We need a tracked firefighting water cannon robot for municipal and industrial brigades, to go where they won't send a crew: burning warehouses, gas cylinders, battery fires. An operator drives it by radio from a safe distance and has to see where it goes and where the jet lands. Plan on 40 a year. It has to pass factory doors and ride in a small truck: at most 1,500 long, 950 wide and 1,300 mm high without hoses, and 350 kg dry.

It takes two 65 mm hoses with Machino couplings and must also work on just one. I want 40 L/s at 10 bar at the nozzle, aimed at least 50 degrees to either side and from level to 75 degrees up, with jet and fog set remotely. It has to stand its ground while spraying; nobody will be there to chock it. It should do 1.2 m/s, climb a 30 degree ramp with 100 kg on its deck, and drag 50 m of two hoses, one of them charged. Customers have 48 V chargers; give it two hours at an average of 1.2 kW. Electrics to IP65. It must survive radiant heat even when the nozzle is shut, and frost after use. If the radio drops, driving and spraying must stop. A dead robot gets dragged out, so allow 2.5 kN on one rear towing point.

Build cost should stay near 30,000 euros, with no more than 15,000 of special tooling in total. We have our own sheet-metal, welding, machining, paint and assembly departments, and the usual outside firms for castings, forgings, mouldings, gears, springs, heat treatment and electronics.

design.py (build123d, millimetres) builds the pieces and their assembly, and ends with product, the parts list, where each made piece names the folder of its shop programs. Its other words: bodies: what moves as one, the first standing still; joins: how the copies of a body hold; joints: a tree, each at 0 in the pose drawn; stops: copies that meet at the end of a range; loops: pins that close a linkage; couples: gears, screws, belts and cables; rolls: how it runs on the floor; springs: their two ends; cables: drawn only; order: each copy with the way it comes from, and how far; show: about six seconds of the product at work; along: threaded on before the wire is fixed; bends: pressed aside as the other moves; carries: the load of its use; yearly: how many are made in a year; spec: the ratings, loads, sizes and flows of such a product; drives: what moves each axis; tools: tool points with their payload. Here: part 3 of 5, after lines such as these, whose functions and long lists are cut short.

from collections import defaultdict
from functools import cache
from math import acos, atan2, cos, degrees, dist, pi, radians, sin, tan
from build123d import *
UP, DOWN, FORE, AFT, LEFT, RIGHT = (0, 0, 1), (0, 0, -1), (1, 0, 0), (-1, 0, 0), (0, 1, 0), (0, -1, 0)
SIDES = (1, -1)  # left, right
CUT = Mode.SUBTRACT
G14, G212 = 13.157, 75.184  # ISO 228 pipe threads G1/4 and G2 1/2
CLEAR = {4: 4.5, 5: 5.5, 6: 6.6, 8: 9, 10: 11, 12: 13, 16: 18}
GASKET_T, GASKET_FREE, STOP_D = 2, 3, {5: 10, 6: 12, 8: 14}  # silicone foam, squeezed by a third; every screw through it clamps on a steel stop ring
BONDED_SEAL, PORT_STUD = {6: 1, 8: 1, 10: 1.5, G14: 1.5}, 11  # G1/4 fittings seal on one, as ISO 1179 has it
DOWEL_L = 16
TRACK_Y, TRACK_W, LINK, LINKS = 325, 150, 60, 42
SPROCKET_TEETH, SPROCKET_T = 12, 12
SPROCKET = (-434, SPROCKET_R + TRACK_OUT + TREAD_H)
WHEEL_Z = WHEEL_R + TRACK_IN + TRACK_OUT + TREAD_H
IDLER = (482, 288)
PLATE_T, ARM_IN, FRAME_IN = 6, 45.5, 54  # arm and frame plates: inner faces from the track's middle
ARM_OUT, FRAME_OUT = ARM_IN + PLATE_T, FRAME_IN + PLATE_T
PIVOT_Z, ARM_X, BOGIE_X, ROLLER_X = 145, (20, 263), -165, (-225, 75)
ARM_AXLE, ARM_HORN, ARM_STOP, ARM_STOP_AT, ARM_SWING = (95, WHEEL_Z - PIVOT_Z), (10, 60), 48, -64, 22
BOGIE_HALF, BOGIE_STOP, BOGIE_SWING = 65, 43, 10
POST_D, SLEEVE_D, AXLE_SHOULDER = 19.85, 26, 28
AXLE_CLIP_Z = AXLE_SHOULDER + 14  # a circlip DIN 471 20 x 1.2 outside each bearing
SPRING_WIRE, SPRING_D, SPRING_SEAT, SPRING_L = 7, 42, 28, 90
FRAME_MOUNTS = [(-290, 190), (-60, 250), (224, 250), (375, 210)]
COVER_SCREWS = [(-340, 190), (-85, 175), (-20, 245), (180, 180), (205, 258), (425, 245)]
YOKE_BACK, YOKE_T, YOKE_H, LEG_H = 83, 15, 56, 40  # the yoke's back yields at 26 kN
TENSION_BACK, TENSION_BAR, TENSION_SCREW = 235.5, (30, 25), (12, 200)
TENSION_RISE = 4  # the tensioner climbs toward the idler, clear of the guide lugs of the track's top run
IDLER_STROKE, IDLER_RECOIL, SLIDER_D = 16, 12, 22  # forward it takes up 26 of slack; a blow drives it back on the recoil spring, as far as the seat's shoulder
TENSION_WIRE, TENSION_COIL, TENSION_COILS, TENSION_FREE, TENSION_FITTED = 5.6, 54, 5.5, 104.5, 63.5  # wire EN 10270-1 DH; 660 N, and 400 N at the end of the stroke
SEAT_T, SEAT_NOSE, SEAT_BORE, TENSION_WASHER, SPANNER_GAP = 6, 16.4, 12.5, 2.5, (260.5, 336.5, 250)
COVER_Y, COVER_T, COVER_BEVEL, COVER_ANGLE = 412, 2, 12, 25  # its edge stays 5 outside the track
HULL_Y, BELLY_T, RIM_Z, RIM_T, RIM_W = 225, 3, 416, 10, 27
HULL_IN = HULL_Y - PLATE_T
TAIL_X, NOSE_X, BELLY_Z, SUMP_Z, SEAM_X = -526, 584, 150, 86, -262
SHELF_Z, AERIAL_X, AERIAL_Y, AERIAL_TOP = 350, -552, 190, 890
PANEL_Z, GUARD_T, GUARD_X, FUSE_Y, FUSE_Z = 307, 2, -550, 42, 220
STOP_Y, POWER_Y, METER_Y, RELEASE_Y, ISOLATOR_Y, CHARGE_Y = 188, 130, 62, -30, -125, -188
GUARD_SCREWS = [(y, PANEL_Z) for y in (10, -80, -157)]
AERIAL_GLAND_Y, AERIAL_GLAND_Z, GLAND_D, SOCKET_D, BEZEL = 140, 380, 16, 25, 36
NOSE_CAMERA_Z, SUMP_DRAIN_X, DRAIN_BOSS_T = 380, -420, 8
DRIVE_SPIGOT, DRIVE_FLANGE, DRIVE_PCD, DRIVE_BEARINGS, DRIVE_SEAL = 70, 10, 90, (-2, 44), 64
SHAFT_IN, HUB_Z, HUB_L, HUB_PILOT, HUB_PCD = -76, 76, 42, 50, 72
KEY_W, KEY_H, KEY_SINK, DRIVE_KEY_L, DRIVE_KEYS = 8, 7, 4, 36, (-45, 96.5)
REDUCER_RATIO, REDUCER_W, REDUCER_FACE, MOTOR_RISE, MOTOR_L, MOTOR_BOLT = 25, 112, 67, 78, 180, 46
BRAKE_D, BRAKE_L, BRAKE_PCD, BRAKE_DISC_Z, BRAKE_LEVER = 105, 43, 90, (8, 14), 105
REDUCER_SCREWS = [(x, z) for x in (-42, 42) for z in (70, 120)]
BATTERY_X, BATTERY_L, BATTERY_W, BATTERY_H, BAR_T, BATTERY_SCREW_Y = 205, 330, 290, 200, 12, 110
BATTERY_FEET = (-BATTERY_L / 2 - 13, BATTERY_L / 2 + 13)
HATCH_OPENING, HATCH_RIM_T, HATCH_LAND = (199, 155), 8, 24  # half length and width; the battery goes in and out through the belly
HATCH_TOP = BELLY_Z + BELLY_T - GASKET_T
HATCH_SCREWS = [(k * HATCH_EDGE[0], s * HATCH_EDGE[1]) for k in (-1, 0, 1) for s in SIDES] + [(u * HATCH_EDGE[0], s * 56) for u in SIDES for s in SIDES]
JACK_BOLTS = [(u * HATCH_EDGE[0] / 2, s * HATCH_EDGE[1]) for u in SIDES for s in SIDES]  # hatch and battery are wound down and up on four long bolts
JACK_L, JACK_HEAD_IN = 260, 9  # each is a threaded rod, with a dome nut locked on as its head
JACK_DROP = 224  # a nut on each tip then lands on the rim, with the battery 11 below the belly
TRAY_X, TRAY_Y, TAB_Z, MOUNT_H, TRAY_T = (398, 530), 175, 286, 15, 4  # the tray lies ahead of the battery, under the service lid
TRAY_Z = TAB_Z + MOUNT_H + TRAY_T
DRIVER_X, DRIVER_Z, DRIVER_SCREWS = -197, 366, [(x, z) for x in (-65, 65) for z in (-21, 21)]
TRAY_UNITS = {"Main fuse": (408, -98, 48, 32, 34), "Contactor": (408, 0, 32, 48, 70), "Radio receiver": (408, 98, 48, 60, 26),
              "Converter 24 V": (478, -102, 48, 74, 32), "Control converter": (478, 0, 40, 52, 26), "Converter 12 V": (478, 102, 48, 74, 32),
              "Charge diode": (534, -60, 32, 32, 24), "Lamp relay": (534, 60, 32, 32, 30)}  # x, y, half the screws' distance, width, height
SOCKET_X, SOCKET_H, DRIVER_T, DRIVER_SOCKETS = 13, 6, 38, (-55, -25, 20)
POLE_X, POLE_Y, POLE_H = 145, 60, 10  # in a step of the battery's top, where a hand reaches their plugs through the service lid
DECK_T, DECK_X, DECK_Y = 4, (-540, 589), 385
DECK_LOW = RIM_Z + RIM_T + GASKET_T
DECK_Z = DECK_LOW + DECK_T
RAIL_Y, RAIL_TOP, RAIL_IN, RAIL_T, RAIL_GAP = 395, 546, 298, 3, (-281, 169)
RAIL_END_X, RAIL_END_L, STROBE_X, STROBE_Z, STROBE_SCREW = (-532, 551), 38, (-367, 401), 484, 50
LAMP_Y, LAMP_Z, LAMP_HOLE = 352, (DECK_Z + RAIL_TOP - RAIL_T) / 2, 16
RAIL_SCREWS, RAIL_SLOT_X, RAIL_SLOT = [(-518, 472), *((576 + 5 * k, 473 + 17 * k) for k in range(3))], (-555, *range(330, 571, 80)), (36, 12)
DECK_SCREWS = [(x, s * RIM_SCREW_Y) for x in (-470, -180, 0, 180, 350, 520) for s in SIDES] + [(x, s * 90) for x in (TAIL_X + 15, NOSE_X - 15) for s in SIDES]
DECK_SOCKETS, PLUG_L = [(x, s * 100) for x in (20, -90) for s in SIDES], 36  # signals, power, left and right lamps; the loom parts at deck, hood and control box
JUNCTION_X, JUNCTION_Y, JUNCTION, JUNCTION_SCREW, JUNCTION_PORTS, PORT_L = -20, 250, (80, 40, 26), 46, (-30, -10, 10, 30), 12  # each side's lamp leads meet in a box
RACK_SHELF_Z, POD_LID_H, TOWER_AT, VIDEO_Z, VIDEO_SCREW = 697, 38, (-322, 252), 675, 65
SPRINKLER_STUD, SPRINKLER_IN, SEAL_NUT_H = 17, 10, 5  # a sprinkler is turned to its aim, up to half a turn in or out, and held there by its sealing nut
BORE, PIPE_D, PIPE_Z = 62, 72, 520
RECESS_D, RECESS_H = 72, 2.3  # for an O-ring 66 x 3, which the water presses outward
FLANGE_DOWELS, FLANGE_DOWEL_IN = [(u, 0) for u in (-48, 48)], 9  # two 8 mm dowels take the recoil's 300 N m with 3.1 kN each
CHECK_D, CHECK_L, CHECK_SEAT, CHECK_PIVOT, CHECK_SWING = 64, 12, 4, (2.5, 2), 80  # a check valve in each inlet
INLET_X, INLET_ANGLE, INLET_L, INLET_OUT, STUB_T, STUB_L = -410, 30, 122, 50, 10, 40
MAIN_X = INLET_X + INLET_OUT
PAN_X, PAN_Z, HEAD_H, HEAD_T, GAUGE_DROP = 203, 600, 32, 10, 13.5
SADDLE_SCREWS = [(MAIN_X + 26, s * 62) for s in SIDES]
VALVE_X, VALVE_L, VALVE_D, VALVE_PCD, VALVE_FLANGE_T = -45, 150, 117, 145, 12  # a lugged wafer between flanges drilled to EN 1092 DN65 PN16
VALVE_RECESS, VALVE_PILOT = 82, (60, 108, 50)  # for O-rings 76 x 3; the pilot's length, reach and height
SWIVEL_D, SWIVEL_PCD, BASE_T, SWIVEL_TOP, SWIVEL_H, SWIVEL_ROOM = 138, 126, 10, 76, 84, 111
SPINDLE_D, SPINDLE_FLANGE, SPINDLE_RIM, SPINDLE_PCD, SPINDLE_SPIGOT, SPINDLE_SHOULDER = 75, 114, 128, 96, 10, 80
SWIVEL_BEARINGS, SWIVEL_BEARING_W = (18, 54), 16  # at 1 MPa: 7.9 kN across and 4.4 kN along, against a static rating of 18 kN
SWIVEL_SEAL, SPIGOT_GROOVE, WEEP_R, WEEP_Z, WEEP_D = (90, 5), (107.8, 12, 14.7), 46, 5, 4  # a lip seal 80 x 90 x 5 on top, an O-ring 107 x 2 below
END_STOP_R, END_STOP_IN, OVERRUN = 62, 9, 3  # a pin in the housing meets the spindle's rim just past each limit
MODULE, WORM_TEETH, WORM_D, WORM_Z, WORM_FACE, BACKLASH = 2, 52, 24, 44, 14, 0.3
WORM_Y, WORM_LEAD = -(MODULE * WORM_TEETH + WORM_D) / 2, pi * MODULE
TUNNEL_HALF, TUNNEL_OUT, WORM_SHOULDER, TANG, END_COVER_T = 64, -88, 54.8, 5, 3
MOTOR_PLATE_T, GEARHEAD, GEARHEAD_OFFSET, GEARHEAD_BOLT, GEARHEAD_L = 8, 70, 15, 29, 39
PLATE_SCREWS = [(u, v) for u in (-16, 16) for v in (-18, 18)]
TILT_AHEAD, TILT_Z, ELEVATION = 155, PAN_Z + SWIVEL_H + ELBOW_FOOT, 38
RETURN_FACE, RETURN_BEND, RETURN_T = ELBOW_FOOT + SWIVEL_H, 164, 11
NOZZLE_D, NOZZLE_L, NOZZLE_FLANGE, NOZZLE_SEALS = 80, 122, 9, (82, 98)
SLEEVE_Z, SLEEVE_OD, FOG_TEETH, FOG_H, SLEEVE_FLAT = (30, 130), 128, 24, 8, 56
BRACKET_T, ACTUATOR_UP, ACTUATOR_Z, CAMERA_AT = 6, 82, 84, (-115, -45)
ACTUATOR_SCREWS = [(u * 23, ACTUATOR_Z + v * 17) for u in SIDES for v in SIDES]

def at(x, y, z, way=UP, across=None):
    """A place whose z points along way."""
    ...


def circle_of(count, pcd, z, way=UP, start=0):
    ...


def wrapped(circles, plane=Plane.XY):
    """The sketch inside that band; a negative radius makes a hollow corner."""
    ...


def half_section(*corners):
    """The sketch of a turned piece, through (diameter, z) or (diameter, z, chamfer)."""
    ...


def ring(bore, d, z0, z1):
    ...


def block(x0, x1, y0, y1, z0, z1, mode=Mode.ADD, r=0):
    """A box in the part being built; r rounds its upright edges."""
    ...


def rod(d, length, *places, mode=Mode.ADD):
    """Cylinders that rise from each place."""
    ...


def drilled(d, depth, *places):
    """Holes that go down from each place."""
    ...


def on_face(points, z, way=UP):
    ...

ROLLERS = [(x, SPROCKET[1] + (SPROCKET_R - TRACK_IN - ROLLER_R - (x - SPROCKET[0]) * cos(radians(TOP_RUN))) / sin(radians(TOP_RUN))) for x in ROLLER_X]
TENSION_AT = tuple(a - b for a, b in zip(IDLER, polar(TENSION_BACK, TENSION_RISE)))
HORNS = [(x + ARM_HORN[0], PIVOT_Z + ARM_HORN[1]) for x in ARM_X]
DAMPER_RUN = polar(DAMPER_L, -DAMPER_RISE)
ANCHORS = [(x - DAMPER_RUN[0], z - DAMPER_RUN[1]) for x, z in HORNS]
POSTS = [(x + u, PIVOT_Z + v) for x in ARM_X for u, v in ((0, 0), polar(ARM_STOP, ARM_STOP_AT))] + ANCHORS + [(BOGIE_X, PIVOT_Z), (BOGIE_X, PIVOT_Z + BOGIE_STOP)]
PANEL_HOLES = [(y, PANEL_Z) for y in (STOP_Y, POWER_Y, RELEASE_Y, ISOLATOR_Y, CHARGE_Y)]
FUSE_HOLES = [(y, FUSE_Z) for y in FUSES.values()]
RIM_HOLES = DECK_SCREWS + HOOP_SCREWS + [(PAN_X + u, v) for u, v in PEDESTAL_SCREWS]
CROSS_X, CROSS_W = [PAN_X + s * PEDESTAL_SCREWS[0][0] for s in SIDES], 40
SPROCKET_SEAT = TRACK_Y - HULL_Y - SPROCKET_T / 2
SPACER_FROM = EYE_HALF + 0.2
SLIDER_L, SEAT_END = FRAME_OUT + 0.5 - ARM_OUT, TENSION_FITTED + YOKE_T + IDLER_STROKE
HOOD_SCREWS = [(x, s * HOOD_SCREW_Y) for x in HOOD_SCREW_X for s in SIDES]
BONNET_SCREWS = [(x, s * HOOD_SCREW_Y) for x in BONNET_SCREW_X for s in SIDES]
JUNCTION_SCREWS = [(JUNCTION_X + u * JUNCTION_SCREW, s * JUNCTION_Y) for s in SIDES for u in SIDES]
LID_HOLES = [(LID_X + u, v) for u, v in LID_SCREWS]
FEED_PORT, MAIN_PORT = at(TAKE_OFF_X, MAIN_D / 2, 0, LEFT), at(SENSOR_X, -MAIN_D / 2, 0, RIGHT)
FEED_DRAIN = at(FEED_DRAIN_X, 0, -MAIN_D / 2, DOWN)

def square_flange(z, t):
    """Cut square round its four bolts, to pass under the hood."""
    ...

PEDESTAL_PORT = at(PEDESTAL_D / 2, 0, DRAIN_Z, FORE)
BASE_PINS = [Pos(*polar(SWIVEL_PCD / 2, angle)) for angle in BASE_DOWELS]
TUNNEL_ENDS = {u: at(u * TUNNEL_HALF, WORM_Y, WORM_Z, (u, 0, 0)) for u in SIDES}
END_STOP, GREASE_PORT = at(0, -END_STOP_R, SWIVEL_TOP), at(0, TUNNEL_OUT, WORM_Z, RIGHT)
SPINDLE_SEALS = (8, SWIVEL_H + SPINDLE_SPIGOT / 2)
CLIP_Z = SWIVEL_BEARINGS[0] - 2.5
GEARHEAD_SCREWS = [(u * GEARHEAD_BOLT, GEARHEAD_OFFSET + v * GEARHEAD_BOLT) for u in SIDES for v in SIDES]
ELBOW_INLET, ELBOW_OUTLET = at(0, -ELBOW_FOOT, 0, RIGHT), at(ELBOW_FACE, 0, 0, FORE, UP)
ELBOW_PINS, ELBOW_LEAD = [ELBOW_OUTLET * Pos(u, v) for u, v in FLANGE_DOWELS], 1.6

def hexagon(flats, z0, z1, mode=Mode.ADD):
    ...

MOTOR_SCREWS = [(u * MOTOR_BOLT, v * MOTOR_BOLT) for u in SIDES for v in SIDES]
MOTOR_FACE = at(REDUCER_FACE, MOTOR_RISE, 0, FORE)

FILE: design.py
@cache
def make_battery():
    half = BATTERY_L / 2
    with BuildPart() as part:
        block(-half, half, -BATTERY_W / 2, BATTERY_W / 2, 0, BATTERY_H, r=8)
        block(-half - 24, half + 24, -BATTERY_SCREW_Y - 20, BATTERY_SCREW_Y + 20, 0, 4, r=4)
        drilled(CLEAR[8], 4, *[at(x, s * BATTERY_SCREW_Y, 4) for x in BATTERY_FEET for s in SIDES])
        block(POLE_X - 20, half, -POLE_Y - 25, POLE_Y + 25, BATTERY_H - POLE_H, BATTERY_H, CUT)
        rod(18, POLE_H, *[Pos(POLE_X, s * POLE_Y, BATTERY_H - POLE_H) for s in SIDES])  # poles
    return part.part


@cache
def make_traction_driver():
    with BuildPart() as part:
        block(-80, 80, -33, 33, 0, 12, r=4)
        block(-74, 74, -30, 30, 12, DRIVER_T, r=6)
        rod(16, SOCKET_H, *[Pos(x, 0, DRIVER_T) for x in DRIVER_SOCKETS])
        drilled(6, 10, *on_face(DRIVER_SCREWS, 0, DOWN))
    return part.part


@cache
def make_tray_unit(name, fins=0):
    """A potted case with two ears and two sockets."""
    half, width, high = TRAY_UNITS[name][2:]
    with BuildPart() as part:
        block(-half - 6, half + 6, -10, 10, 0, 4, r=4)
        block(8 - half, half - 8, -width / 2, width / 2, 0, high, r=5)
        for k in range(fins):
            y = (k - (fins - 1) / 2) * 9
            block(-half, half, y - 2.5, y + 2.5, high - 8, high, CUT)
        rod(16, SOCKET_H + 8, *[Pos(s * SOCKET_X, 0, high - 8) for s in SIDES])
        drilled(CLEAR[4], 4, *[at(s * half, 0, 4) for s in SIDES])
    return part.part


@cache
def make_panel_unit(head, high, behind):
    """A button, switch, socket or fuse holder for a 22 mm hole."""
    with BuildPart() as part:
        revolve(half_section((0, -behind), (20, -behind), (20, -18), (22, -18), (22, 0), (28, 0), (28, 3), (head - 6, 3), (head - 6, high - 7), (head, high - 7), (head, high, 2), (0, high)), Axis.Z)
    return part.part


@cache
def make_button_bezel():
    with BuildPart() as part:
        block(-BEZEL / 2, BEZEL / 2, 2 - BEZEL / 2, BEZEL / 2 - 2, 0, 5, r=2)
        drilled(28, 5, Pos(0, 0, 5))
    return part.part


RELEASE_BEHIND, RELEASE_SWITCH = 44, (22, 42)


@cache
def make_release_switch():
    """It clips on the handle's barrel; its contacts open as soon as the handle is pulled."""
    near, far = RELEASE_SWITCH
    with BuildPart() as part:
        block(-15, 15, -24, 14, -far, -near, r=3)
        drilled(20, far - near, Pos(0, 0, -near))
    return part.part


@cache
def make_battery_meter():
    with BuildPart() as part:
        block(-26, 26, -16, 16, 0, 5, r=3)
        block(-21, 21, -11, 11, 4, 5, CUT)
        rod(22, 22, at(0, 0, 0, DOWN))
    return part.part


@cache
def make_aerial():
    top = AERIAL_TOP - SHELF_Z
    with BuildPart() as part:
        revolve(half_section((0, -16), (10, -16, 0.6), (10, 0), (22, 0), (22, 60, 2), (17, 60), (17, top - 22), (20, top - 22), (20, top, 2), (0, top)), Axis.Z)
    return part.part


@cache
def make_strobe():
    with BuildPart() as part:
        block(-58, 58, -23, 23, 0, 6, r=10)
        block(-44, 44, -19, 19, 0, 10, r=6)
        block(-41, 41, -16, 16, 6, 10, CUT, r=4)
        drilled(CLEAR[4], 6, *[at(s * STROBE_SCREW, 0, 6) for s in SIDES])
    return part.part


@cache
def make_strobe_lens():
    with BuildPart() as part:
        block(-41, 41, -16, 16, 6, 11, r=4)
        with Locations((0, 0, 11)), GridLocations(13, 15, 6, 2):
            Cylinder(5.5, 3)
    return part.part


@cache
def make_lamp(d, high):
    with BuildPart() as part:
        revolve(half_section((0, -16), (LAMP_HOLE, -16, 0.6), (LAMP_HOLE, 0), (d, 0, 2), (d, high, 3), (d - 8, high), (d - 8, high - 2), (0, high - 2)), Axis.Z)
    return part.part


@cache
def make_tail_lamp():
    with BuildPart() as part:
        revolve(half_section((0, -16), (LAMP_HOLE, -16, 0.6), (LAMP_HOLE, 0), (0, 0)), Axis.Z)
        block(-33, 33, -12, 32, 0, 5, r=4)
        block(-31, 31, 8, 30, 5, 15, r=6)  # its lens
    return part.part


@cache
def make_signal_tower():
    tiers = [p for z in (128, 168, 208) for p in ((50, z), (48, z), (48, z + 1.5), (50, z + 1.5))]
    with BuildPart() as part:
        revolve(half_section((0, -16), (12, -16, 0.6), (12, 0), (50, 0), (50, 6), (18, 16), (13, 30), (13, 98), (50, 98, 4), *tiers, (50, 258, 4), (0, 258)), Axis.Z)
    return part.part


@cache
def make_video_transmitter():
    with BuildPart() as part:
        block(-74, 74, 0, 86, -35, 35, r=3)
        block(-75, 75, -1, 87, -13, -12, CUT)
        block(-73, 73, 0, 85, -14, -11, r=4)
        rod(14, 14, at(74, 50, 10, FORE))  # vent
        rod(12, 16, *[at(-74, 72, z, AFT) for z in (-15, 20)])  # sockets for the aerial and the loom
        drilled(5, 10, *[at(s * VIDEO_SCREW, 0, -20, RIGHT) for s in SIDES])
    return part.part


STUD = (0, -PORT_STUD), (G14, -PORT_STUD, 0.8), (G14, 0)
ADAPTER_L, TAIL_L, TRANSMITTER_L = 18, 42, 62


@cache
def make_sprinkler():
    """A hollow-cone nozzle that sprays square to its thread."""
    with BuildPart() as part:
        revolve(half_section((0, -SPRINKLER_STUD), (G14, -SPRINKLER_STUD, 0.8), (G14, 0), (0, 0)), Axis.Z)
        hexagon(22, 0, 26)
        rod(18, 16, at(0, 0, 15, FORE))
        drilled(6, 17 + SPRINKLER_STUD, at(0, 0, -SPRINKLER_STUD, DOWN))
        drilled(3, 16, at(16, 0, 15, FORE))
    return part.part


@cache
def make_hose_adapter():
    with BuildPart() as part:
        revolve(half_section(*STUD, (G14, ADAPTER_L, 0.8), (0, ADAPTER_L)), Axis.Z)
        hexagon(19, 0, 7)
        drilled(6, ADAPTER_L + PORT_STUD, Pos(0, 0, ADAPTER_L))
    return part.part


@cache
def make_hose_tail():
    """Its swivel nut draws it onto the adapter's cone."""
    with BuildPart() as part:
        hexagon(19, ADAPTER_L - 9, ADAPTER_L + 5)
        rod(17, TAIL_L - ADAPTER_L, Pos(0, 0, ADAPTER_L))
        rod(G14, ADAPTER_L, Pos(), mode=CUT)
        drilled(6, TAIL_L, Pos(0, 0, TAIL_L))
    return part.part


@cache
def make_pressure_transmitter():
    with BuildPart() as part:
        revolve(half_section(*STUD, (22, 0), (22, TRANSMITTER_L - 14, 1), (12, TRANSMITTER_L - 14), (12, TRANSMITTER_L), (0, TRANSMITTER_L)), Axis.Z)
        hexagon(24, 0, 9)
    return part.part


@cache
def make_control_valve():
    """The water runs along z. It is drawn open; the rubber sleeve that throttles it, and the pilot's inside, aren't drawn"""
    end, (length, reach, high) = VALVE_L / 2, VALVE_PILOT
    with BuildPart() as part:
        revolve(ring(BORE, VALVE_D, -end, end), Axis.Z)
        for z in (-end, end - VALVE_FLANGE_T):
            square_flange(z, VALVE_FLANGE_T)
        drilled(VALVE_RECESS, RECESS_H, at(0, 0, end), at(0, 0, -end, DOWN))
        block(-reach, -VALVE_D / 2 + 7, -high / 2, high / 2, -length / 2, length / 2, r=4)
        rod(16, SOCKET_H, at(18 - reach, 0, -length / 2, DOWN))
    return part.part


@cache
def make_drain_plug():
    with BuildPart() as part:
        revolve(half_section(*STUD, (18, 0), (18, 3, 0.5), (0, 3)), Axis.Z)
        hexagon(6, -4, 3, CUT)
    return part.part


@cache
def make_check_valve():
    """Two sprung flaps lie against its seat; the water comes from +z."""
    top, (u, z) = CHECK_L - RECESS_H, CHECK_PIVOT
    with BuildPart() as part:
        revolve(half_section((59.5, -RECESS_H), (CHECK_D + 0.05, -RECESS_H, 0.3), (CHECK_D + 0.05, top, 0.3), (54, top, 1.5), (54, CHECK_SEAT), (59.5, CHECK_SEAT)), Axis.Z)
        block(-5, 5, -28, 28, CHECK_SEAT, top)
        drilled(3.1, 62, *[at(s * u, 31, z, LEFT) for s in SIDES])
    return part.part


@cache
def make_check_flap():
    u, z = CHECK_PIVOT
    with BuildPart() as part:
        rod(57, CHECK_SEAT - z, Pos(0, 0, z))
        block(-30, u, -30, 30, z, CHECK_SEAT, CUT)
        rod(3, 61.6, at(u, -30.8, z, LEFT))
        block(u - 2, u + 1.5, -30, 30, z + 1.5, CHECK_SEAT, CUT)
    return part.part


@cache
def make_drain_valve():
    """It opens by itself when the pressure is gone."""
    with BuildPart() as part:
        revolve(half_section(*STUD, (0, 0)), Axis.Z)
        hexagon(19, 0, 9)
    return part.part


@cache
def make_gauge():
    with BuildPart() as part:
        revolve(half_section(*STUD, (19, 0), (19, 3), (13, 3), (13, 28), (36, 28, 3), (36, 48, 1), (31, 48), (31, 46), (0, 46)), Axis.Z)
        hexagon(14, 18, 27)
    return part.part


COUPLING_GRIP = STUB_L - STUB_T - 10


@cache
def make_inlet_coupling():
    """Machino 65 female (JIS B 9911), with its rubber guard."""
    with BuildPart() as part:
        revolve(half_section((G212, 0, 1), (86, 0, 1), (86, 26), (108, 34), (108, 62, 6), (84, 62), (84, 64), (70.4, 64, 1), (70.4, 58), (72, 58), (72, 30), (BORE, 30), (BORE, COUPLING_GRIP), (G212, COUPLING_GRIP)), Axis.Z)
    return part.part


@cache
def make_hose_coupling():
    with BuildPart() as part:
        revolve(half_section((58, 0), (71.6, 0, 1.5), (71.6, 27.9), (70, 27.9), (70, 84), (64, 84), (64, 130), (58, 130)), Axis.Z)
    return part.part


@cache
def make_release_ring():
    with BuildPart() as part:
        revolve(half_section((70, 36), (76, 36), (76, 50), (88, 50, 1), (88, 55, 1), (70, 55)), Axis.Z)
    return part.part


HOSE_END = 180


@cache
def make_hose_cuff():
    with BuildPart() as part:
        revolve(half_section((64, 84), (75, 84, 1), (75, HOSE_END, 1), (64, HOSE_END)), Axis.Z)
    return part.part


@cache
def make_gearmotor():
    half = GEARHEAD / 2
    with BuildPart() as part:
        block(-half, half, GEARHEAD_OFFSET - half, GEARHEAD_OFFSET + half, 0, GEARHEAD_L, r=6)
        add(Pos(0, GEARHEAD_OFFSET) * Solid.revolve(half_section((0, GEARHEAD_L), (66, GEARHEAD_L), (66, 88, 4), (46, 88), (46, 98, 3), (24, 98), (24, 110, 2), (0, 110)), 360, Axis.Z))
        rod(21.9, 3, Pos(0, 0, -3))
        drilled(10.1, 23, at(0, 0, -3, DOWN))
        drilled(CLEAR[5], GEARHEAD_L, *on_face(GEARHEAD_SCREWS, GEARHEAD_L))
    return part.part


@cache
def make_gearmotor_shaft():
    tip = -MOTOR_PLATE_T - 7.5
    with BuildPart() as part:
        rod(10, 19.9 - tip, Pos(0, 0, tip))
        for s in SIDES:
            block(-6, 6, *sorted((s * (TANG / 2 - 0.05), s * 6)), tip, -MOTOR_PLATE_T, CUT)
    return part.part


ROD_Z = (NOZZLE_FLANGE + BRACKET_T, ACTUATOR_Z + 15)


@cache
def make_actuator():
    low, z = SLEEVE_FLAT, ACTUATOR_Z
    with BuildPart() as part:
        block(-28, 28, low, low + 4, z - 23, z + 23)
        block(-12, 12, low, ACTUATOR_UP + 14, z - 29, z + 27)
        block(-24, 24, ACTUATOR_UP + 6, ACTUATOR_UP + 42, z - 12, z + 12)
        rod(36, 64, at(0, ACTUATOR_UP + 25, z - 34))
        drilled(12.1, ROD_Z[1] + 29.3 - z, at(0, ACTUATOR_UP, z - 29, DOWN))
        drilled(CLEAR[4], 4, *[at(x, low + 4, z, LEFT) for x, z in ACTUATOR_SCREWS])
    return part.part


@cache
def make_actuator_rod():
    with BuildPart() as part:
        rod(12, ROD_Z[1] - ROD_Z[0], Pos(0, 0, ROD_Z[0]))
        drilled(6, 14, at(0, 0, ROD_Z[0], DOWN))
    return part.part


CAMERA_L = 106


@cache
def make_camera():
    fins = [p for z in (63, 78, 93) for p in ((60, z), (55, z), (55, z + 4), (60, z + 4))]
    with BuildPart() as part:
        revolve(half_section((0, 0), (18, 0), (18, 36), (44, 38), (60, 52), *fins, (60, CAMERA_L), (0, CAMERA_L)), Axis.Z)
        block(-17, 17, -14, 14, 0, 4, r=2)  # its U bracket
        for s in SIDES:
            extrude(wrapped([(-11, 3, 3), (11, 3, 3), (0, 27, 9)], Plane.YZ.offset(s * 15)), 2, both=True)
        rod(10, 38, at(-19, 0, 27, FORE))
        drilled(6, 14, at(0, 0, 0, DOWN))
    return part.part


@cache
def make_camera_hood():
    with BuildPart() as part:
        revolve(half_section((0, CAMERA_L), (61, CAMERA_L), (61, CAMERA_L + 24, 2), (52, CAMERA_L + 24), (48, CAMERA_L + 14), (0, CAMERA_L + 14)), Axis.Z)
    return part.part


# ======== Where each copy sits, in the order of assembly

PLACES, BODIES, JOINS, JOINTS = defaultdict(list), defaultdict(list, hull=[]), [], []
STOPS, LOOPS, COUPLES, SPRINGS, DRIVES, BENDS = [], [], [], [], [], []
ORDER = []
OPEN = [ORDER]


def way_of(place, local=UP):
    return [round(v, 6) for v in (place * Pos(*local)).position - place.position]


def point(place, *local):
    return [round(v, 3) for v in (place * Pos(*local)).position] if local else [round(v, 3) for v in place.position]


def copy(piece, place, body="hull"):
    PLACES[piece].append(place)
    BODIES[body].append(name := f"{piece}-{len(PLACES[piece])}")
    return name


def step(names, way=None, travel=60, **more):
    OPEN[-1].append({"put": names, **({"from": list(way), "travel": travel} if way else {}), **more})


def put(piece, places, body="hull", way=None, travel=60, to=None, join="weld", **more):
    """Copies that go in together, along their own z unless a way is given; to: what each is joined to."""
    places = places if isinstance(places, list) else [places]
    names, batches = [copy(piece, p, body) for p in places], defaultdict(list)
    for name, p in zip(names, places):
        batches[tuple(way or way_of(p))].append(name)
        JOINS.extend([name, other, join] for other in ([to] if isinstance(to, str) else to or []))
    for direction, batch in batches.items():
        step(batch, direction if (OPEN[-1] and not more) else None, travel, **more)
    return names if len(names) > 1 else names[0]


class bench:
    """A group that is built aside, and then put in."""

    def __init__(self, name, way=None, travel=200, **more):
        self.name, self.entry = name, (way, travel, more)

    def __enter__(self):
        OPEN.append([])

    def __exit__(self, *error):
        steps, (way, travel, more) = OPEN.pop(), self.entry
        OPEN[-1].append({"group": self.name, "steps": steps})
        step(["@" + self.name], way, travel, **more)


def hinge(name, on, place, **more):
    JOINTS.append({"name": name, "type": "hinge", "on": on, "moves": name, "at": point(place), "axis": way_of(place), **more})


def bearing(size, place, inner_body, outer_body, shaft, housing, way, travel=80):
    rings = [copy(f"Bearing {size} inner", place, inner_body), copy(f"Bearing {size} outer", place, outer_body)]
    JOINS.extend([ring_name, seat, "press"] for ring_name, seat in zip(rings, (shaft, housing)) if seat)
    step(rings, way, travel)
    return rings


def both_ends(place, half):
    return [place * at(0, 0, half), place * at(0, 0, -half, DOWN)]


def sealed_screws(piece, size, places, travel=60):
    """Through the hull's wall, each on a bonded seal."""
    put(f"Bonded seal M{size}", places, travel=travel)
    put(piece, [p * Pos(0, 0, BONDED_SEAL[size]) for p in places], travel=travel)


def fitting(piece, places, **more):
    """In a G1/4 port, on its bonded seal."""
    put("Port seal", places, **more)
    return put(piece, [p * Pos(0, 0, BONDED_SEAL[G14]) for p in places], **more)


CONNECTORS = {"power": ("Panel socket", "Gland nut M25", "Cable plug"), "signal": ("Signal socket", "Gland nut M25", "Signal plug"), "small": ("Small socket", "Gland nut M16", "Small plug")}


def sockets(kind, places, wall, travel=60):
    """Each is nutted into a wall; gives their plugs and where these go."""
    piece, nut, mate = CONNECTORS[kind]
    put(piece, places, travel=travel)
    put(nut, [p * at(0, 0, -wall, DOWN) for p in places], travel=travel)
    return mate, places


def back(way):
    return [-v for v in way]


def side_on(x, y, z):
    """For what is drawn in x and height: its own z points to the right."""
    return Pos(x, y, z) * Rot(90, 0, 0)


NAME = {1: "left", -1: "right"}
FOAM_SINK = (GASKET_FREE - GASKET_T) / 2  # the gaskets are drawn at their free thickness

# ---- Hull weldment
floor = put("Hull floor", Pos())
with bench("tail", AFT, 100):
    tail = put("Hull tail", Pos(), to=floor)
    put("Drain boss", sump := at(SUMP_DRAIN_X, 0, SUMP_Z, DOWN), to=tail)
    put("Clinch nut M5", [at(TAIL_X + BELLY_T, y, z, FORE) for y, z in GUARD_SCREWS], to=tail, join="press")
hull_sides = {s: put("Hull side", side_on(0, s * (HULL_Y - PLATE_T / 2), 0), way=(0, s, 0), to=[floor, tail]) for s in SIDES}
put("Hatch rim", Pos(BATTERY_X, 0, BELLY_Z + BELLY_T), travel=300, to=floor)
for s in SIDES:
    put("Tray tab", [Pos(x, s * TRAY_Y, TAB_Z) * Rot(0, 0, 90 - 90 * s) for x in TRAY_X], travel=160, to=hull_sides[s])
    put("Frame stub", [at(x, s * HULL_Y, z, (0, s, 0)) for x, z in FRAME_MOUNTS], to=hull_sides[s])
cross_tubes = put("Cross tube", [side_on(x, 0, RIM_Z - CROSS_W / 2) for x in CROSS_X], way=UP, to=list(hull_sides.values()))
put("Aerial shelf", Pos(0, 0, SHELF_Z), way=AFT, travel=120, to=[tail, *hull_sides.values()])
put("Hull rim", Pos(0, 0, RIM_Z), to=[floor, tail, *hull_sides.values(), *cross_tubes])
fitting("Drain plug", [sump * Pos(0, 0, DRAIN_BOSS_T)])

# ---- Track drives
SHAFTS = {s: at(SPROCKET[0], s * HULL_Y, SPROCKET[1], (0, s, 0), UP) for s in SIDES}
brakes = {}
for s in SIDES:
    side, out, inward = NAME[s], (0, s, 0), (0, -s, 0)
    sprocket, rotor = f"{side} sprocket", f"{side} rotor"
    reducer = side_on(SPROCKET[0], s * (HULL_IN - REDUCER_W / 2), SPROCKET[1])
    motor, shaft = reducer * MOTOR_FACE, SHAFTS[s]
    with bench(f"{side} gear unit", path=[[0, -s * 70, 0], [0, 0, 360]]):
        gears = [copy("Reducer", reducer), copy("Reducer output", reducer * Rot(0, 0, 90), sprocket), copy("Reducer input", motor, rotor)]
        step(gears)
        with bench(f"{side} brake motor", FORE, 60):
            drive = [copy("Drive motor", motor), copy("Drive rotor", motor, rotor)]
            step(drive)
            brakes[s] = motor * Pos(0, 0, MOTOR_L) * Rot(0, 0, -120 * s)  # the lever points up and inward
            brake = [copy("Drive brake", brakes[s]), copy("Brake disc", motor * Pos(0, 0, MOTOR_L), rotor)]
            step(brake, FORE)
            JOINS.append([brake[1], drive[1], "press"])  # keyed, k6 in H7; pressed on flush, with the shaft's drive end on the anvil
            put("Brake screw, thread lock", [motor * p for p in circle_of(3, BRAKE_PCD, MOTOR_L + BRAKE_L)])
        JOINS.append([drive[1], gears[2], "press"])
        put("Motor screw, thread lock", [motor * at(u, v, 10) for u, v in MOTOR_SCREWS], travel=260)
    sealed_screws("Reducer screw, thread lock", 10, [at(SPROCKET[0] + x, s * HULL_Y, SPROCKET[1] + z, out) for x, z in REDUCER_SCREWS])
    with bench(f"{side} axle", out):
        axle_name = put("Drive shaft", shaft, sprocket)
        for z, way in zip(DRIVE_BEARINGS, (inward, out)):
            bearing(6206, shaft * Pos(0, 0, z), sprocket, "hull", axle_name, None, way, 100)
        housing = put("Drive housing", shaft, travel=140)
        put("Shaft seal", shaft * Pos(0, 0, DRIVE_SEAL), travel=70, to=housing, join="press")  # its rubber is drawn as fitted
        put("Housing O-ring", shaft * Pos(0, 0, 0.75), way=inward, travel=100)
        put("Drive key", [shaft * at(12.5 - KEY_SINK, 0, z, FORE, UP) for z in DRIVE_KEYS], sprocket, to=axle_name, join="press")  # tapped into N9 keyways and drawn at size
    put("Housing screw, thread lock", [shaft * p for p in circle_of(6, DRIVE_PCD, DRIVE_FLANGE, start=30)], travel=130)
    hinge(sprocket, "hull", at(SPROCKET[0], s * (HULL_Y + DRIVE_BEARINGS[1] + 8), SPROCKET[1], LEFT))
    hinge(rotor, "hull", motor * Pos(0, 0, 12))
    COUPLES.append({"follows": rotor, "drive": sprocket, "ratio": s * REDUCER_RATIO, "between": [gears[2], gears[1]], "unit": True})
    DRIVES.append({"joint": sprocket, "by": drive, "rated": 107, "peak": 180, "speed": 720, "brake": True})  # 4.77 N m x 25 x 0.9: a pull of 1870 N, and 3140 at peak; 30 degrees ask 100 to climb, and the brake holds 200

# ---- Rear panel
panel_units = zip(("Stop button", "Power button", "Brake release", "Isolator", "Charge socket", "Battery meter", "Branch fuse", "Branch fuse", "Charge fuse", "Lamp fuse", "Video fuse"),
                  [*PANEL_HOLES, (METER_Y, PANEL_Z), *FUSE_HOLES])
for piece, (y, z) in panel_units:
    step([copy(name, at(TAIL_X, y, z, AFT)) for name in [piece] + ["Button bezel"] * (piece == "Power button")], AFT, 140)
    put("Panel nut", at(TAIL_X + BELLY_T, y, z, FORE), path=[[60, 0, 0], [0, -y / 4, 0], [0, 0, 240]])
put("Release switch", at(TAIL_X, RELEASE_Y, PANEL_Z, AFT), path=[[40, 0, 0], [0, 0, 240]], to="Brake release-1", join="clamp")
put("Rear guard", Pos(), way=AFT, travel=120)
put("Guard screw, thread lock", [at(TAIL_X - GUARD_T, y, z, AFT) for y, z in GUARD_SCREWS], travel=100)
for y, piece in ((AERIAL_GLAND_Y, "Aerial gland"), (0, "Breather")):
    put(piece, at(TAIL_X, y, AERIAL_GLAND_Z, AFT), travel=120)
    put("Gland nut M16", at(TAIL_X + BELLY_T, y, AERIAL_GLAND_Z, FORE), path=[[60, 0, 0], [0, 0, 80]])

# ---- Electrics in the hull
put("Driving camera", at(NOSE_X, 0, NOSE_CAMERA_Z, FORE))
put("Gland nut M16", at(NOSE_X - BELLY_T, 0, NOSE_CAMERA_Z, AFT), path=[[-60, 0, 0], [0, 0, 80]])
put("Rubber mount", [Pos(x, s * TRAY_Y, TAB_Z) for x in TRAY_X for s in SIDES], travel=160)
with bench("electronics", UP):
    put("Electronics tray", Pos(0, 0, TRAY_Z))
    for unit, (x, y, half, _, _) in TRAY_UNITS.items():
        put(unit, Pos(x, y, TRAY_Z) * Rot(0, 0, 90))
        put("Unit screw, thread lock", [Pos(x, y + s * half, TRAY_Z + 4) for s in SIDES], travel=90)
put("Tray screw, thread lock", [Pos(x, s * TRAY_Y, TRAY_Z) for x in TRAY_X for s in SIDES], travel=150)
for s in SIDES:
    put("Traction driver", at(DRIVER_X, s * HULL_IN, DRIVER_Z, (0, -s, 0)), path=[[0, -s * 30, 0], [0, 0, 120]])
    sealed_screws("Driver screw, thread lock", 6, [at(DRIVER_X + x, s * HULL_Y, DRIVER_Z + z, (0, s, 0)) for x, z in DRIVER_SCREWS], travel=160)

# ---- Battery, on its hatch. With the tracks on blocks and the poles unplugged, it is wound down and slid off lengthwise; the drivers and the backs of the sockets are then reached through the belly
hatch, battery = Pos(BATTERY_X, 0, HATCH_TOP), Pos(BATTERY_X, 0, HATCH_TOP + BAR_T)
with bench("battery", DOWN, 320):
    lid = put("Battery hatch", hatch)
    put("Battery bar", [hatch * Pos(x, 0) for x in BATTERY_FEET], to=lid)
    put("Hatch gasket", hatch * Pos(0, 0, -FOAM_SINK))
    put("Stop ring M6", [hatch * p for p in on_face(HATCH_SCREWS, 0)])
    put("Stop ring M8", [hatch * p for p in on_face(JACK_BOLTS, 0)])
    put("Battery", battery)
    put("Battery screw, thread lock", [battery * at(x, s * BATTERY_SCREW_Y, 4) for x in BATTERY_FEET for s in SIDES], travel=240)
jacks = [hatch * p for p in on_face(JACK_BOLTS, -BELLY_T, DOWN)]
put("Bonded seal M8", jacks)
for number, seat in enumerate([p * Pos(0, 0, BONDED_SEAL[8]) for p in jacks], 1):
    with bench(f"jack {number}", DOWN, JACK_L):
        put("Jack bolt", seat * Pos(0, 0, JACK_HEAD_IN))
        put("Jack head, thread lock", seat)
put("Jack stop nut", [Pos(BATTERY_X + x, y, BELLY_Z + BELLY_T + HATCH_RIM_T + JACK_DROP) for x, y in JACK_BOLTS])
put("Hatch screw, thread lock", [hatch * p for p in on_face(HATCH_SCREWS, -BELLY_T, DOWN)])


# ---- Running gear
def wheel_set(name, piece, axle_piece, place, carrier, way, track, travel=140):
    """A wheel on its axle and two bearings; it rolls on the track."""
    with bench(name, way, travel):
        wheel = put(piece, place, name)
        spindle = copy(axle_piece, place, carrier)
        step([spindle], way_of(place), 120)
        for end in both_ends(place, AXLE_SHOULDER):
            bearing(6204, end, carrier, name, spindle, wheel, way_of(end))
        put("Axle circlip", both_ends(place, AXLE_CLIP_Z), carrier, in_place="opened")
    hinge(name, carrier, at(*point(place), LEFT))
    COUPLES.append({"follows": name, "drive": name.split()[0] + " sprocket", "between": [wheel, f"Sprocket-{track[-1]}"], "belt": track})  # it idles on the track
    return wheel


def bogie_set(side, s, across, screw, track, post):
    bogie, pivot, out = f"{side} bogie", across(BOGIE_X, PIVOT_Z), (0, s, 0)
    axles = [(BOGIE_X + u * BOGIE_HALF, WHEEL_Z) for u in (-1, 1)]
    with bench(bogie, out, 130):
        cheek = put("Bogie plate", across(BOGIE_X, PIVOT_Z, -ARM_IN - PLATE_T / 2), bogie)
        put("Pivot sleeve", pivot, bogie, out, 120)
        wheels = [wheel_set(f"{side} wheel {k}", "Wheel", "Wheel axle", across(x, z), bogie, out, track) for k, (x, z) in enumerate(axles, 1)]
        put("Bogie plate", across(BOGIE_X, PIVOT_Z, ARM_IN + PLATE_T / 2), bogie, out)
        put("Axle screw, thread lock", [screw(x, z, u * ARM_OUT) for u in SIDES for x, z in axles], bogie)
    hinge(bogie, "hull", pivot, range=[-BOGIE_SWING, BOGIE_SWING], holds_by="load")
    STOPS.extend({"joint": bogie, "at": u * BOGIE_SWING, "between": [cheek, post]} for u in SIDES)
    BENDS.extend([track, wheel] for wheel in wheels)


def arm_set(k, side, s, across, screw, track, post):
    x, horn, anchor, out = ARM_X[k], HORNS[k], ANCHORS[k], (0, s, 0)
    arm, damper, piston = (f"{side} {word} {k + 1}" for word in ("arm", "damper", "damper rod"))
    pivot, hub = across(x, PIVOT_Z), (x + ARM_AXLE[0], WHEEL_Z)
    strut = at(anchor[0], s * TRACK_Y, anchor[1], (DAMPER_RUN[0], 0, DAMPER_RUN[1]), (DAMPER_RUN[1], 0, -DAMPER_RUN[0]))
    spacer = lambda piece, x, z, u, body="hull": put(piece, screw(x, z, u * SPACER_FROM), body, out, 120)
    spacer("Anchor spacer", *anchor, -1)
    with bench(arm, out, 130):
        cheek = put("Arm plate", across(x, PIVOT_Z, -ARM_IN - PLATE_T / 2), arm)
        put("Pivot sleeve", pivot, arm, out, 120)
        wheel_set(f"{side} wheel {k + 3}", "Wheel", "Wheel axle", across(*hub), arm, out, track)
        put("Horn pin", across(*horn), arm, out, 120)
        spacer("Horn spacer", *horn, -1, arm)
        step([copy("Damper body", strut, damper), copy("Damper rod", strut, piston), coil := copy("Damper spring", strut * Pos(0, 0, SPRING_SEAT), damper)], out, 120)
        spacer("Horn spacer", *horn, 1, arm)
        put("Arm plate", across(x, PIVOT_Z, ARM_IN + PLATE_T / 2), arm, out)
        put("Axle screw, thread lock", [screw(*pin, u * ARM_OUT) for u in SIDES for pin in (hub, horn)], arm)
    spacer("Anchor spacer", *anchor, 1)
    hinge(arm, "hull", pivot, range=[0, ARM_SWING])
    hinge(damper, "hull", across(*anchor))
    JOINTS.append({"name": piston, "type": "slide", "on": damper, "moves": piston, "at": point(strut, 0, 0, 75), "axis": way_of(strut), "range": [-26, 0]})
    LOOPS.append({"between": [piston, arm], "at": point(across(*horn)), "axis": LEFT})
    SPRINGS.append({"copy": coil, "from": [damper, point(strut, 0, 0, SPRING_SEAT)], "to": [piston, point(strut, 0, 0, SPRING_SEAT + SPRING_L)]})
    STOPS.extend({"joint": arm, "at": angle, "between": [cheek, post]} for angle in (0, ARM_SWING))

def tensioner(side, s, across, screw, track):
    """Screw, seat and seat nut are jammed into one: a spanner on that nut winds them through the bar. Wound back, the screw's head draws the yoke with it."""
    line, tipped = Pos(IDLER[0], s * TRACK_Y, IDLER[1]) * Rot(0, -TENSION_RISE, 0), Rot(0, 0, TENSION_RISE)
    yoke, along = f"{side} yoke", lambda x, way=FORE: line * at(x, 0, 0, way)
    seat, ahead, back = -YOKE_BACK - TENSION_FITTED, way_of(line, FORE), way_of(line, AFT)
    with bench(f"{side} tensioner", (0, s, 0), 130):
        sleeve = put("Spring seat", along(seat))
        coils = [put(piece, along(seat), travel=100) for piece in ("Recoil spring", "Tension spring")]
        with bench(yoke, ahead):
            fork = put("Tension yoke", line * at(-YOKE_BACK, 0, 0, FORE, UP), yoke)
            put("Yoke leg", [across(*IDLER, u * (ARM_IN + PLATE_T / 2)) * tipped for u in SIDES], yoke, ahead, to=fork)
        washer = put("Tension washer", along(seat + SEAT_END), travel=90)
        put("Tension screw", along(seat + SEAT_END + TENSION_WASHER), travel=230)
        put("Seat nut, thread lock", along(seat - SEAT_T, AFT), travel=130)
        put("Tension nut", along(TENSION_BAR[0] / 2 - TENSION_BACK), way=back)
        put("Tension bar", across(*TENSION_AT) * tipped, way=back)
        wheel = wheel_set(f"{side} idler", "Wheel", "Wheel axle", across(*IDLER), yoke, ahead, track)
        put("Idler slider", [screw(*IDLER, u * ARM_OUT) for u in SIDES], yoke)
        put("Idler screw, thread lock", [screw(*IDLER, u * (ARM_OUT + SLIDER_L)) for u in SIDES], yoke)
    JOINTS.append({"name": yoke, "type": "slide", "on": "hull", "moves": yoke, "at": point(along(YOKE_T / 2 - YOKE_BACK)), "axis": ahead, "range": [-IDLER_RECOIL, IDLER_STROKE], "holds_by": "load"})
    STOPS.extend({"joint": yoke, "at": end, "between": [fork, stop]} for end, stop in ((-IDLER_RECOIL, sleeve), (IDLER_STROKE, washer)))
    SPRINGS.extend({"copy": coil, "from": ["hull", point(along(seat))], "to": [yoke, point(along(seat + TENSION_FITTED))]} for coil in coils)
    BENDS.append([track, wheel])


for number, s in enumerate(SIDES, 1):
    side, out, inward, track = NAME[s], (0, s, 0), (0, -s, 0), f"Track-{number}"
    across = lambda x, z, offset=0: side_on(x, s * (TRACK_Y + offset), z)
    screw = lambda x, z, offset: at(x, s * (TRACK_Y + offset), z, out if offset > 0 else inward)
    shaft, sprocket, gear = SHAFTS[s], f"{side} sprocket", (side, s, across, screw, track)
    put("Sprocket hub", shaft, sprocket)
    put("Sprocket", shaft * Pos(0, 0, SPROCKET_SEAT), sprocket, travel=90)
    put("Sprocket screw, thread lock", [shaft * p for p in circle_of(6, HUB_PCD, SPROCKET_SEAT + SPROCKET_T, start=30)], sprocket, travel=90)
    put("Hub washer", shaft * Pos(0, 0, HUB_Z + HUB_L), sprocket)
    put("Axle screw, thread lock", shaft * Pos(0, 0, HUB_Z + HUB_L + PLATE_T), sprocket)
    with bench(f"{side} frame", path=[[0, s * 16, 0], [70, 0, 0], [0, s * 200, 0]]):
        put("Frame plate", across(0, 0, -FRAME_IN - PLATE_T / 2))
        posts = put("Frame post", [across(x, z) for x, z in POSTS], way=out, travel=120)
        put("Frame spacer", [across(x, z) for x, z in FRAME_MOUNTS], way=out, travel=120)
        bogie_set(*gear, posts[-1])
        for k in range(len(ARM_X)):
            arm_set(k, *gear, posts[2 * k + 1])
        for k, (x, z) in enumerate(ROLLERS, 1):
            wheel_set(f"{side} roller {k}", "Return roller", "Roller axle", across(x, z), "hull", out, track)
        tensioner(*gear)
        put("Frame plate", across(0, 0, FRAME_IN + PLATE_T / 2), way=out)
        put("Axle screw, thread lock", [screw(x, z, u * FRAME_OUT) for u in SIDES for x, z in [*POSTS, *ROLLERS, TENSION_AT]])
    put("Frame bolt, thread lock", [screw(x, z, FRAME_OUT) for x, z in FRAME_MOUNTS], travel=160)
    put("Track", across(0, 0), in_place="wound")  # endless: it is hooked on the sprocket and laid over the idler, which is drawn back for it, and runs round with its wheels
    put("Cover standoff", [screw(x, z, FRAME_OUT) for x, z in COVER_SCREWS])
    put(f"Side cover {side}", side_on(0, s * COVER_Y, 0), way=out)
    put("Cover screw, thread lock", [at(x, s * COVER_Y, z, out) for x, z in COVER_SCREWS])

# ---- Deck
put("Deck gasket", Pos(0, 0, RIM_Z + RIM_T - FOAM_SINK))
put("Stop ring M8", on_face(RIM_HOLES, RIM_Z + RIM_T))
with bench("deck", UP):
    deck = put("Deck", Pos(0, 0, DECK_Z))
    rail_ends = {(x, s): at(x, s * LAMP_Y, LAMP_Z, (0, 0, s * u), (u, 0, 0)) for x, u in zip(RAIL_END_X, SIDES) for s in SIDES}
    for s in SIDES:
        rail = put(f"Rail {NAME[s]}", Pos(), way=(0, s, 0), travel=120, to=deck)
        put("Clinch nut M4", [at(x, s * (RAIL_Y - RAIL_T), z, (0, -s, 0)) for x, z in [(x + u * STROBE_SCREW, STROBE_Z) for x in STROBE_X for u in SIDES] + RAIL_SCREWS], to=rail, join="press", travel=120)
        put("Rail end", [rail_ends[x, s] for x in RAIL_END_X], way=(0, -s, 0), travel=120, to=[deck, rail])
    put("Clinch nut M5", on_face(HOOD_SCREWS + BONNET_SCREWS, DECK_LOW, DOWN), to=deck, join="press")
    put("Clinch nut M6", on_face(SADDLE_SCREWS, DECK_LOW, DOWN), to=deck, join="press")
    put("Clinch nut M4", on_face(JUNCTION_SCREWS, DECK_LOW, DOWN), to=deck, join="press")
    put("Blind clinch nut M5", on_face(LID_HOLES, DECK_LOW, DOWN), to=deck, join="press")
    deck_plugs = [sockets(kind, on_face(spots, DECK_Z), DECK_T) for kind, spots in (("signal", DECK_SOCKETS[:1]), ("power", DECK_SOCKETS[1:]))]
    junctions = {s: Pos(JUNCTION_X, s * JUNCTION_Y, DECK_Z) * Rot(0, 0, 90 - 90 * s) for s in SIDES}
    put("Lamp junction box", list(junctions.values()))
    put("Junction screw, thread lock", on_face(JUNCTION_SCREWS, DECK_Z + 4))
    put("Rail screw, thread lock", [at(x, s * RAIL_Y, z, (0, s, 0)) for s in SIDES for x, z in RAIL_SCREWS])
    for (x, s), end in rail_ends.items():
        put("Tail lamp" if x < 0 else "Headlamp", at(x, s * LAMP_Y, LAMP_Z, way_of(end, AFT)), travel=120)
        put("Gland nut M16", end * at(RAIL_T, 0, 0, FORE), path=[way_of(end, (30, 0, 0)), [0, -s * 90, 0]])
    for strobe in [at(x, s * RAIL_Y, STROBE_Z, (0, s, 0)) for s in SIDES for x in STROBE_X]:
        step([copy("Strobe", strobe), copy("Strobe lens", strobe)], way_of(strobe))
        put("Strobe screw, thread lock", [strobe * Pos(u * STROBE_SCREW, 0, 6) for u in SIDES])
put("Deck screw, thread lock", on_face(DECK_SCREWS, DECK_Z), travel=140)
for mates in deck_plugs:
    put(*mates)

# ---- Waterway: manifold and monitor are joined and pressure-tested on the bench
PAN = Pos(PAN_X, 0, PAN_Z)
LOOP = Pos(PAN_X, 0, TILT_Z)
TILT = Pos(PAN_X + TILT_AHEAD, RETURN_FACE, TILT_Z) * Rot(90, 0, 0) * Rot(0, 0, 90)
JET = (cos(radians(ELEVATION)), 0, sin(radians(ELEVATION)))
PAN_ELBOW = at(PAN_X, 0, TILT_Z, FORE, LEFT)
TILT_ELBOW = at(PAN_X + TILT_AHEAD, 0, TILT_Z, (JET[2], 0, -JET[0]), JET)
NOZZLE = at(*point(TILT_ELBOW * ELBOW_OUTLET), JET, LEFT)


def swivel(name, fixed, base, elbow, motor_end, limits):
    """From the elbow down: spindle, housing, bearings, wheel, base and worm. It is packed with waterproof grease."""
    down, worm_body = back(way_of(base)), f"{name} worm"
    rotor = elbow * ELBOW_INLET * Rot(180, 0, 30) * Pos(0, 0, -SWIVEL_H)
    with bench(f"{name} spindle", down):
        spindle = put("Spindle", rotor, name)
        put("Spindle O-ring", rotor * Pos(0, 0, SPINDLE_SEALS[1]), name, in_place="opened")  # stretched on
    put("Spindle screw, thread lock", [rotor * p for p in circle_of(6, SPINDLE_PCD, SWIVEL_TOP + 1, DOWN)], name, travel=90)
    with bench(f"{name} housing", down, 100):
        housing = put("Swivel housing", base, fixed)
        put("Swivel seal", base * Pos(0, 0, SWIVEL_TOP - SWIVEL_SEAL[1]), fixed, to=housing, join="press")
        put("Dowel 8", base * END_STOP * Pos(0, 0, -END_STOP_IN), fixed, to=housing, join="press")
        put("Grease nipple", base * GREASE_PORT, fixed)
    bearing(6915, base * Pos(0, 0, SWIVEL_BEARINGS[1]), name, fixed, spindle, None, down)
    put("Wheel key", rotor * at(SPINDLE_D / 2 - 3.5, 0, WORM_Z, FORE, UP), name, to=spindle, join="press", path=[way_of(rotor, (5, 0, 0)), [60 * v for v in down]])  # drawn at size
    wheel = put("Worm wheel", rotor * Pos(0, 0, WORM_Z), name, down)
    bearing(6915, base * Pos(0, 0, SWIVEL_BEARINGS[0]), name, fixed, spindle, None, down)
    put("Circlip", rotor * Pos(0, 0, CLIP_Z), name, in_place="opened")
    put("Spindle O-ring", rotor * Pos(0, 0, SPINDLE_SEALS[0]), name, in_place="opened")  # after the bearings, which would shave it
    with bench(f"{name} base", down):
        foot = put("Swivel base", base, fixed)
        put("Spigot O-ring", base * Pos(0, 0, sum(SPIGOT_GROOVE[1:]) / 2), fixed, in_place="opened")
        put("Dowel 6", [base * pin * at(0, 0, DOWEL_L / 2, DOWN) for pin in BASE_PINS], fixed, to=foot, join="press")
    put("Base O-ring", base * Pos(0, 0, 1.15), fixed, down)
    clock = (base.inverse() * rotor).x_axis.direction
    worm = base * at(0, WORM_Y, WORM_Z, FORE) * Rot(0, 0, -WORM_TEETH * degrees(atan2(clock.Y, clock.X)))
    worm_name = copy("Worm", worm, worm_body)
    step([worm_name], way_of(worm), 140, lead=WORM_LEAD, at=point(worm))
    for seat in both_ends(worm, WORM_SHOULDER):
        bearing(6002, seat, worm_body, fixed, worm_name, housing, way_of(seat))
    end, far_end = base * TUNNEL_ENDS[motor_end], base * TUNNEL_ENDS[-motor_end]
    plate = end * Rot(0, 0, 180)
    put("Motor plate", plate, fixed)
    put("Plate screw, thread lock", [end * at(u, v, MOTOR_PLATE_T - 0.1) for u, v in PLATE_SCREWS], fixed)
    cover = put("Worm cover", far_end, fixed)
    put("Hood screw, thread lock", [far_end * at(u, v, END_COVER_T) for u, v in PLATE_SCREWS], fixed)
    put("Cover plug", far_end * Pos(0, 0, END_COVER_T), fixed, to=cover, join="press")  # it comes out for the hand crank
    hinge(name, fixed, base * Pos(0, 0, WORM_Z), range=limits)
    hinge(worm_body, fixed, worm * Pos(0, 0, WORM_SHOULDER + 4))
    COUPLES.append({"follows": worm_body, "drive": name, "ratio": -WORM_TEETH, "between": [worm_name, wheel]})
    return plate * Pos(0, 0, MOTOR_PLATE_T), worm * at(0, 0, motor_end * (TUNNEL_HALF + MOTOR_PLATE_T), (0, 0, motor_end))


def dowelled_elbow(place, body):
    elbow = put("Elbow", place, body)
    put("Dowel 8", [place * pin * Pos(0, 0, -FLANGE_DOWEL_IN) for pin in ELBOW_PINS], body, to=elbow, join="press")


def check_valve(number, face):
    """Pressed into its stub."""
    flaps = {f"inlet {number} flap {k}": face * Rot(0, 0, 180 * k) for k in (1, 2)}
    with bench(f"inlet {number}", way_of(face), 60):
        stub = put("Inlet stub", face)
        step([insert := copy("Check valve", face), *[copy("Check flap", place, name) for name, place in flaps.items()]], back(way_of(face)))
        JOINS.append([insert, stub, "press"])
    for name, place in flaps.items():
        hinge(name, "hull", place * at(CHECK_PIVOT[0], 0, CHECK_PIVOT[1], LEFT), range=[0, CHECK_SWING], holds_by="load")
    return list(flaps)


def gearmotor(name, fixed, case, shaft):
    unit = [copy("Gearmotor", case, fixed), copy("Gearmotor shaft", shaft, f"{name} worm")]
    step(unit, way_of(case), 25)
    put("Gearmotor screw, thread lock", [case * at(u, v, GEARHEAD_L) for u, v in GEARHEAD_SCREWS], fixed, path=[way_of(case, (0, 0, 125)), [0, 0, 260]])
    DRIVES.append({"joint": name, "by": unit, "rated": 60, "peak": 115, "speed": 10})  # 3 N m x 52 x 0.44; the bridge allows 1.7 times that


saddle, breeching, head = at(MAIN_X, 0, PIPE_Z, FORE), Pos(INLET_X, 0, PIPE_Z), Pos(PAN_X, 0, PAN_Z)
take_off, sensor_port, drain = Pos(0, 0, PIPE_Z) * FEED_PORT, Pos(0, 0, PIPE_Z) * MAIN_PORT, Pos(PAN_X, 0, 0) * PEDESTAL_PORT
feed_drain, valve = Pos(0, 0, PIPE_Z) * FEED_DRAIN, at(VALVE_X, 0, PIPE_Z, FORE)
valve_out, valve_in = both_ends(valve, VALVE_L / 2)
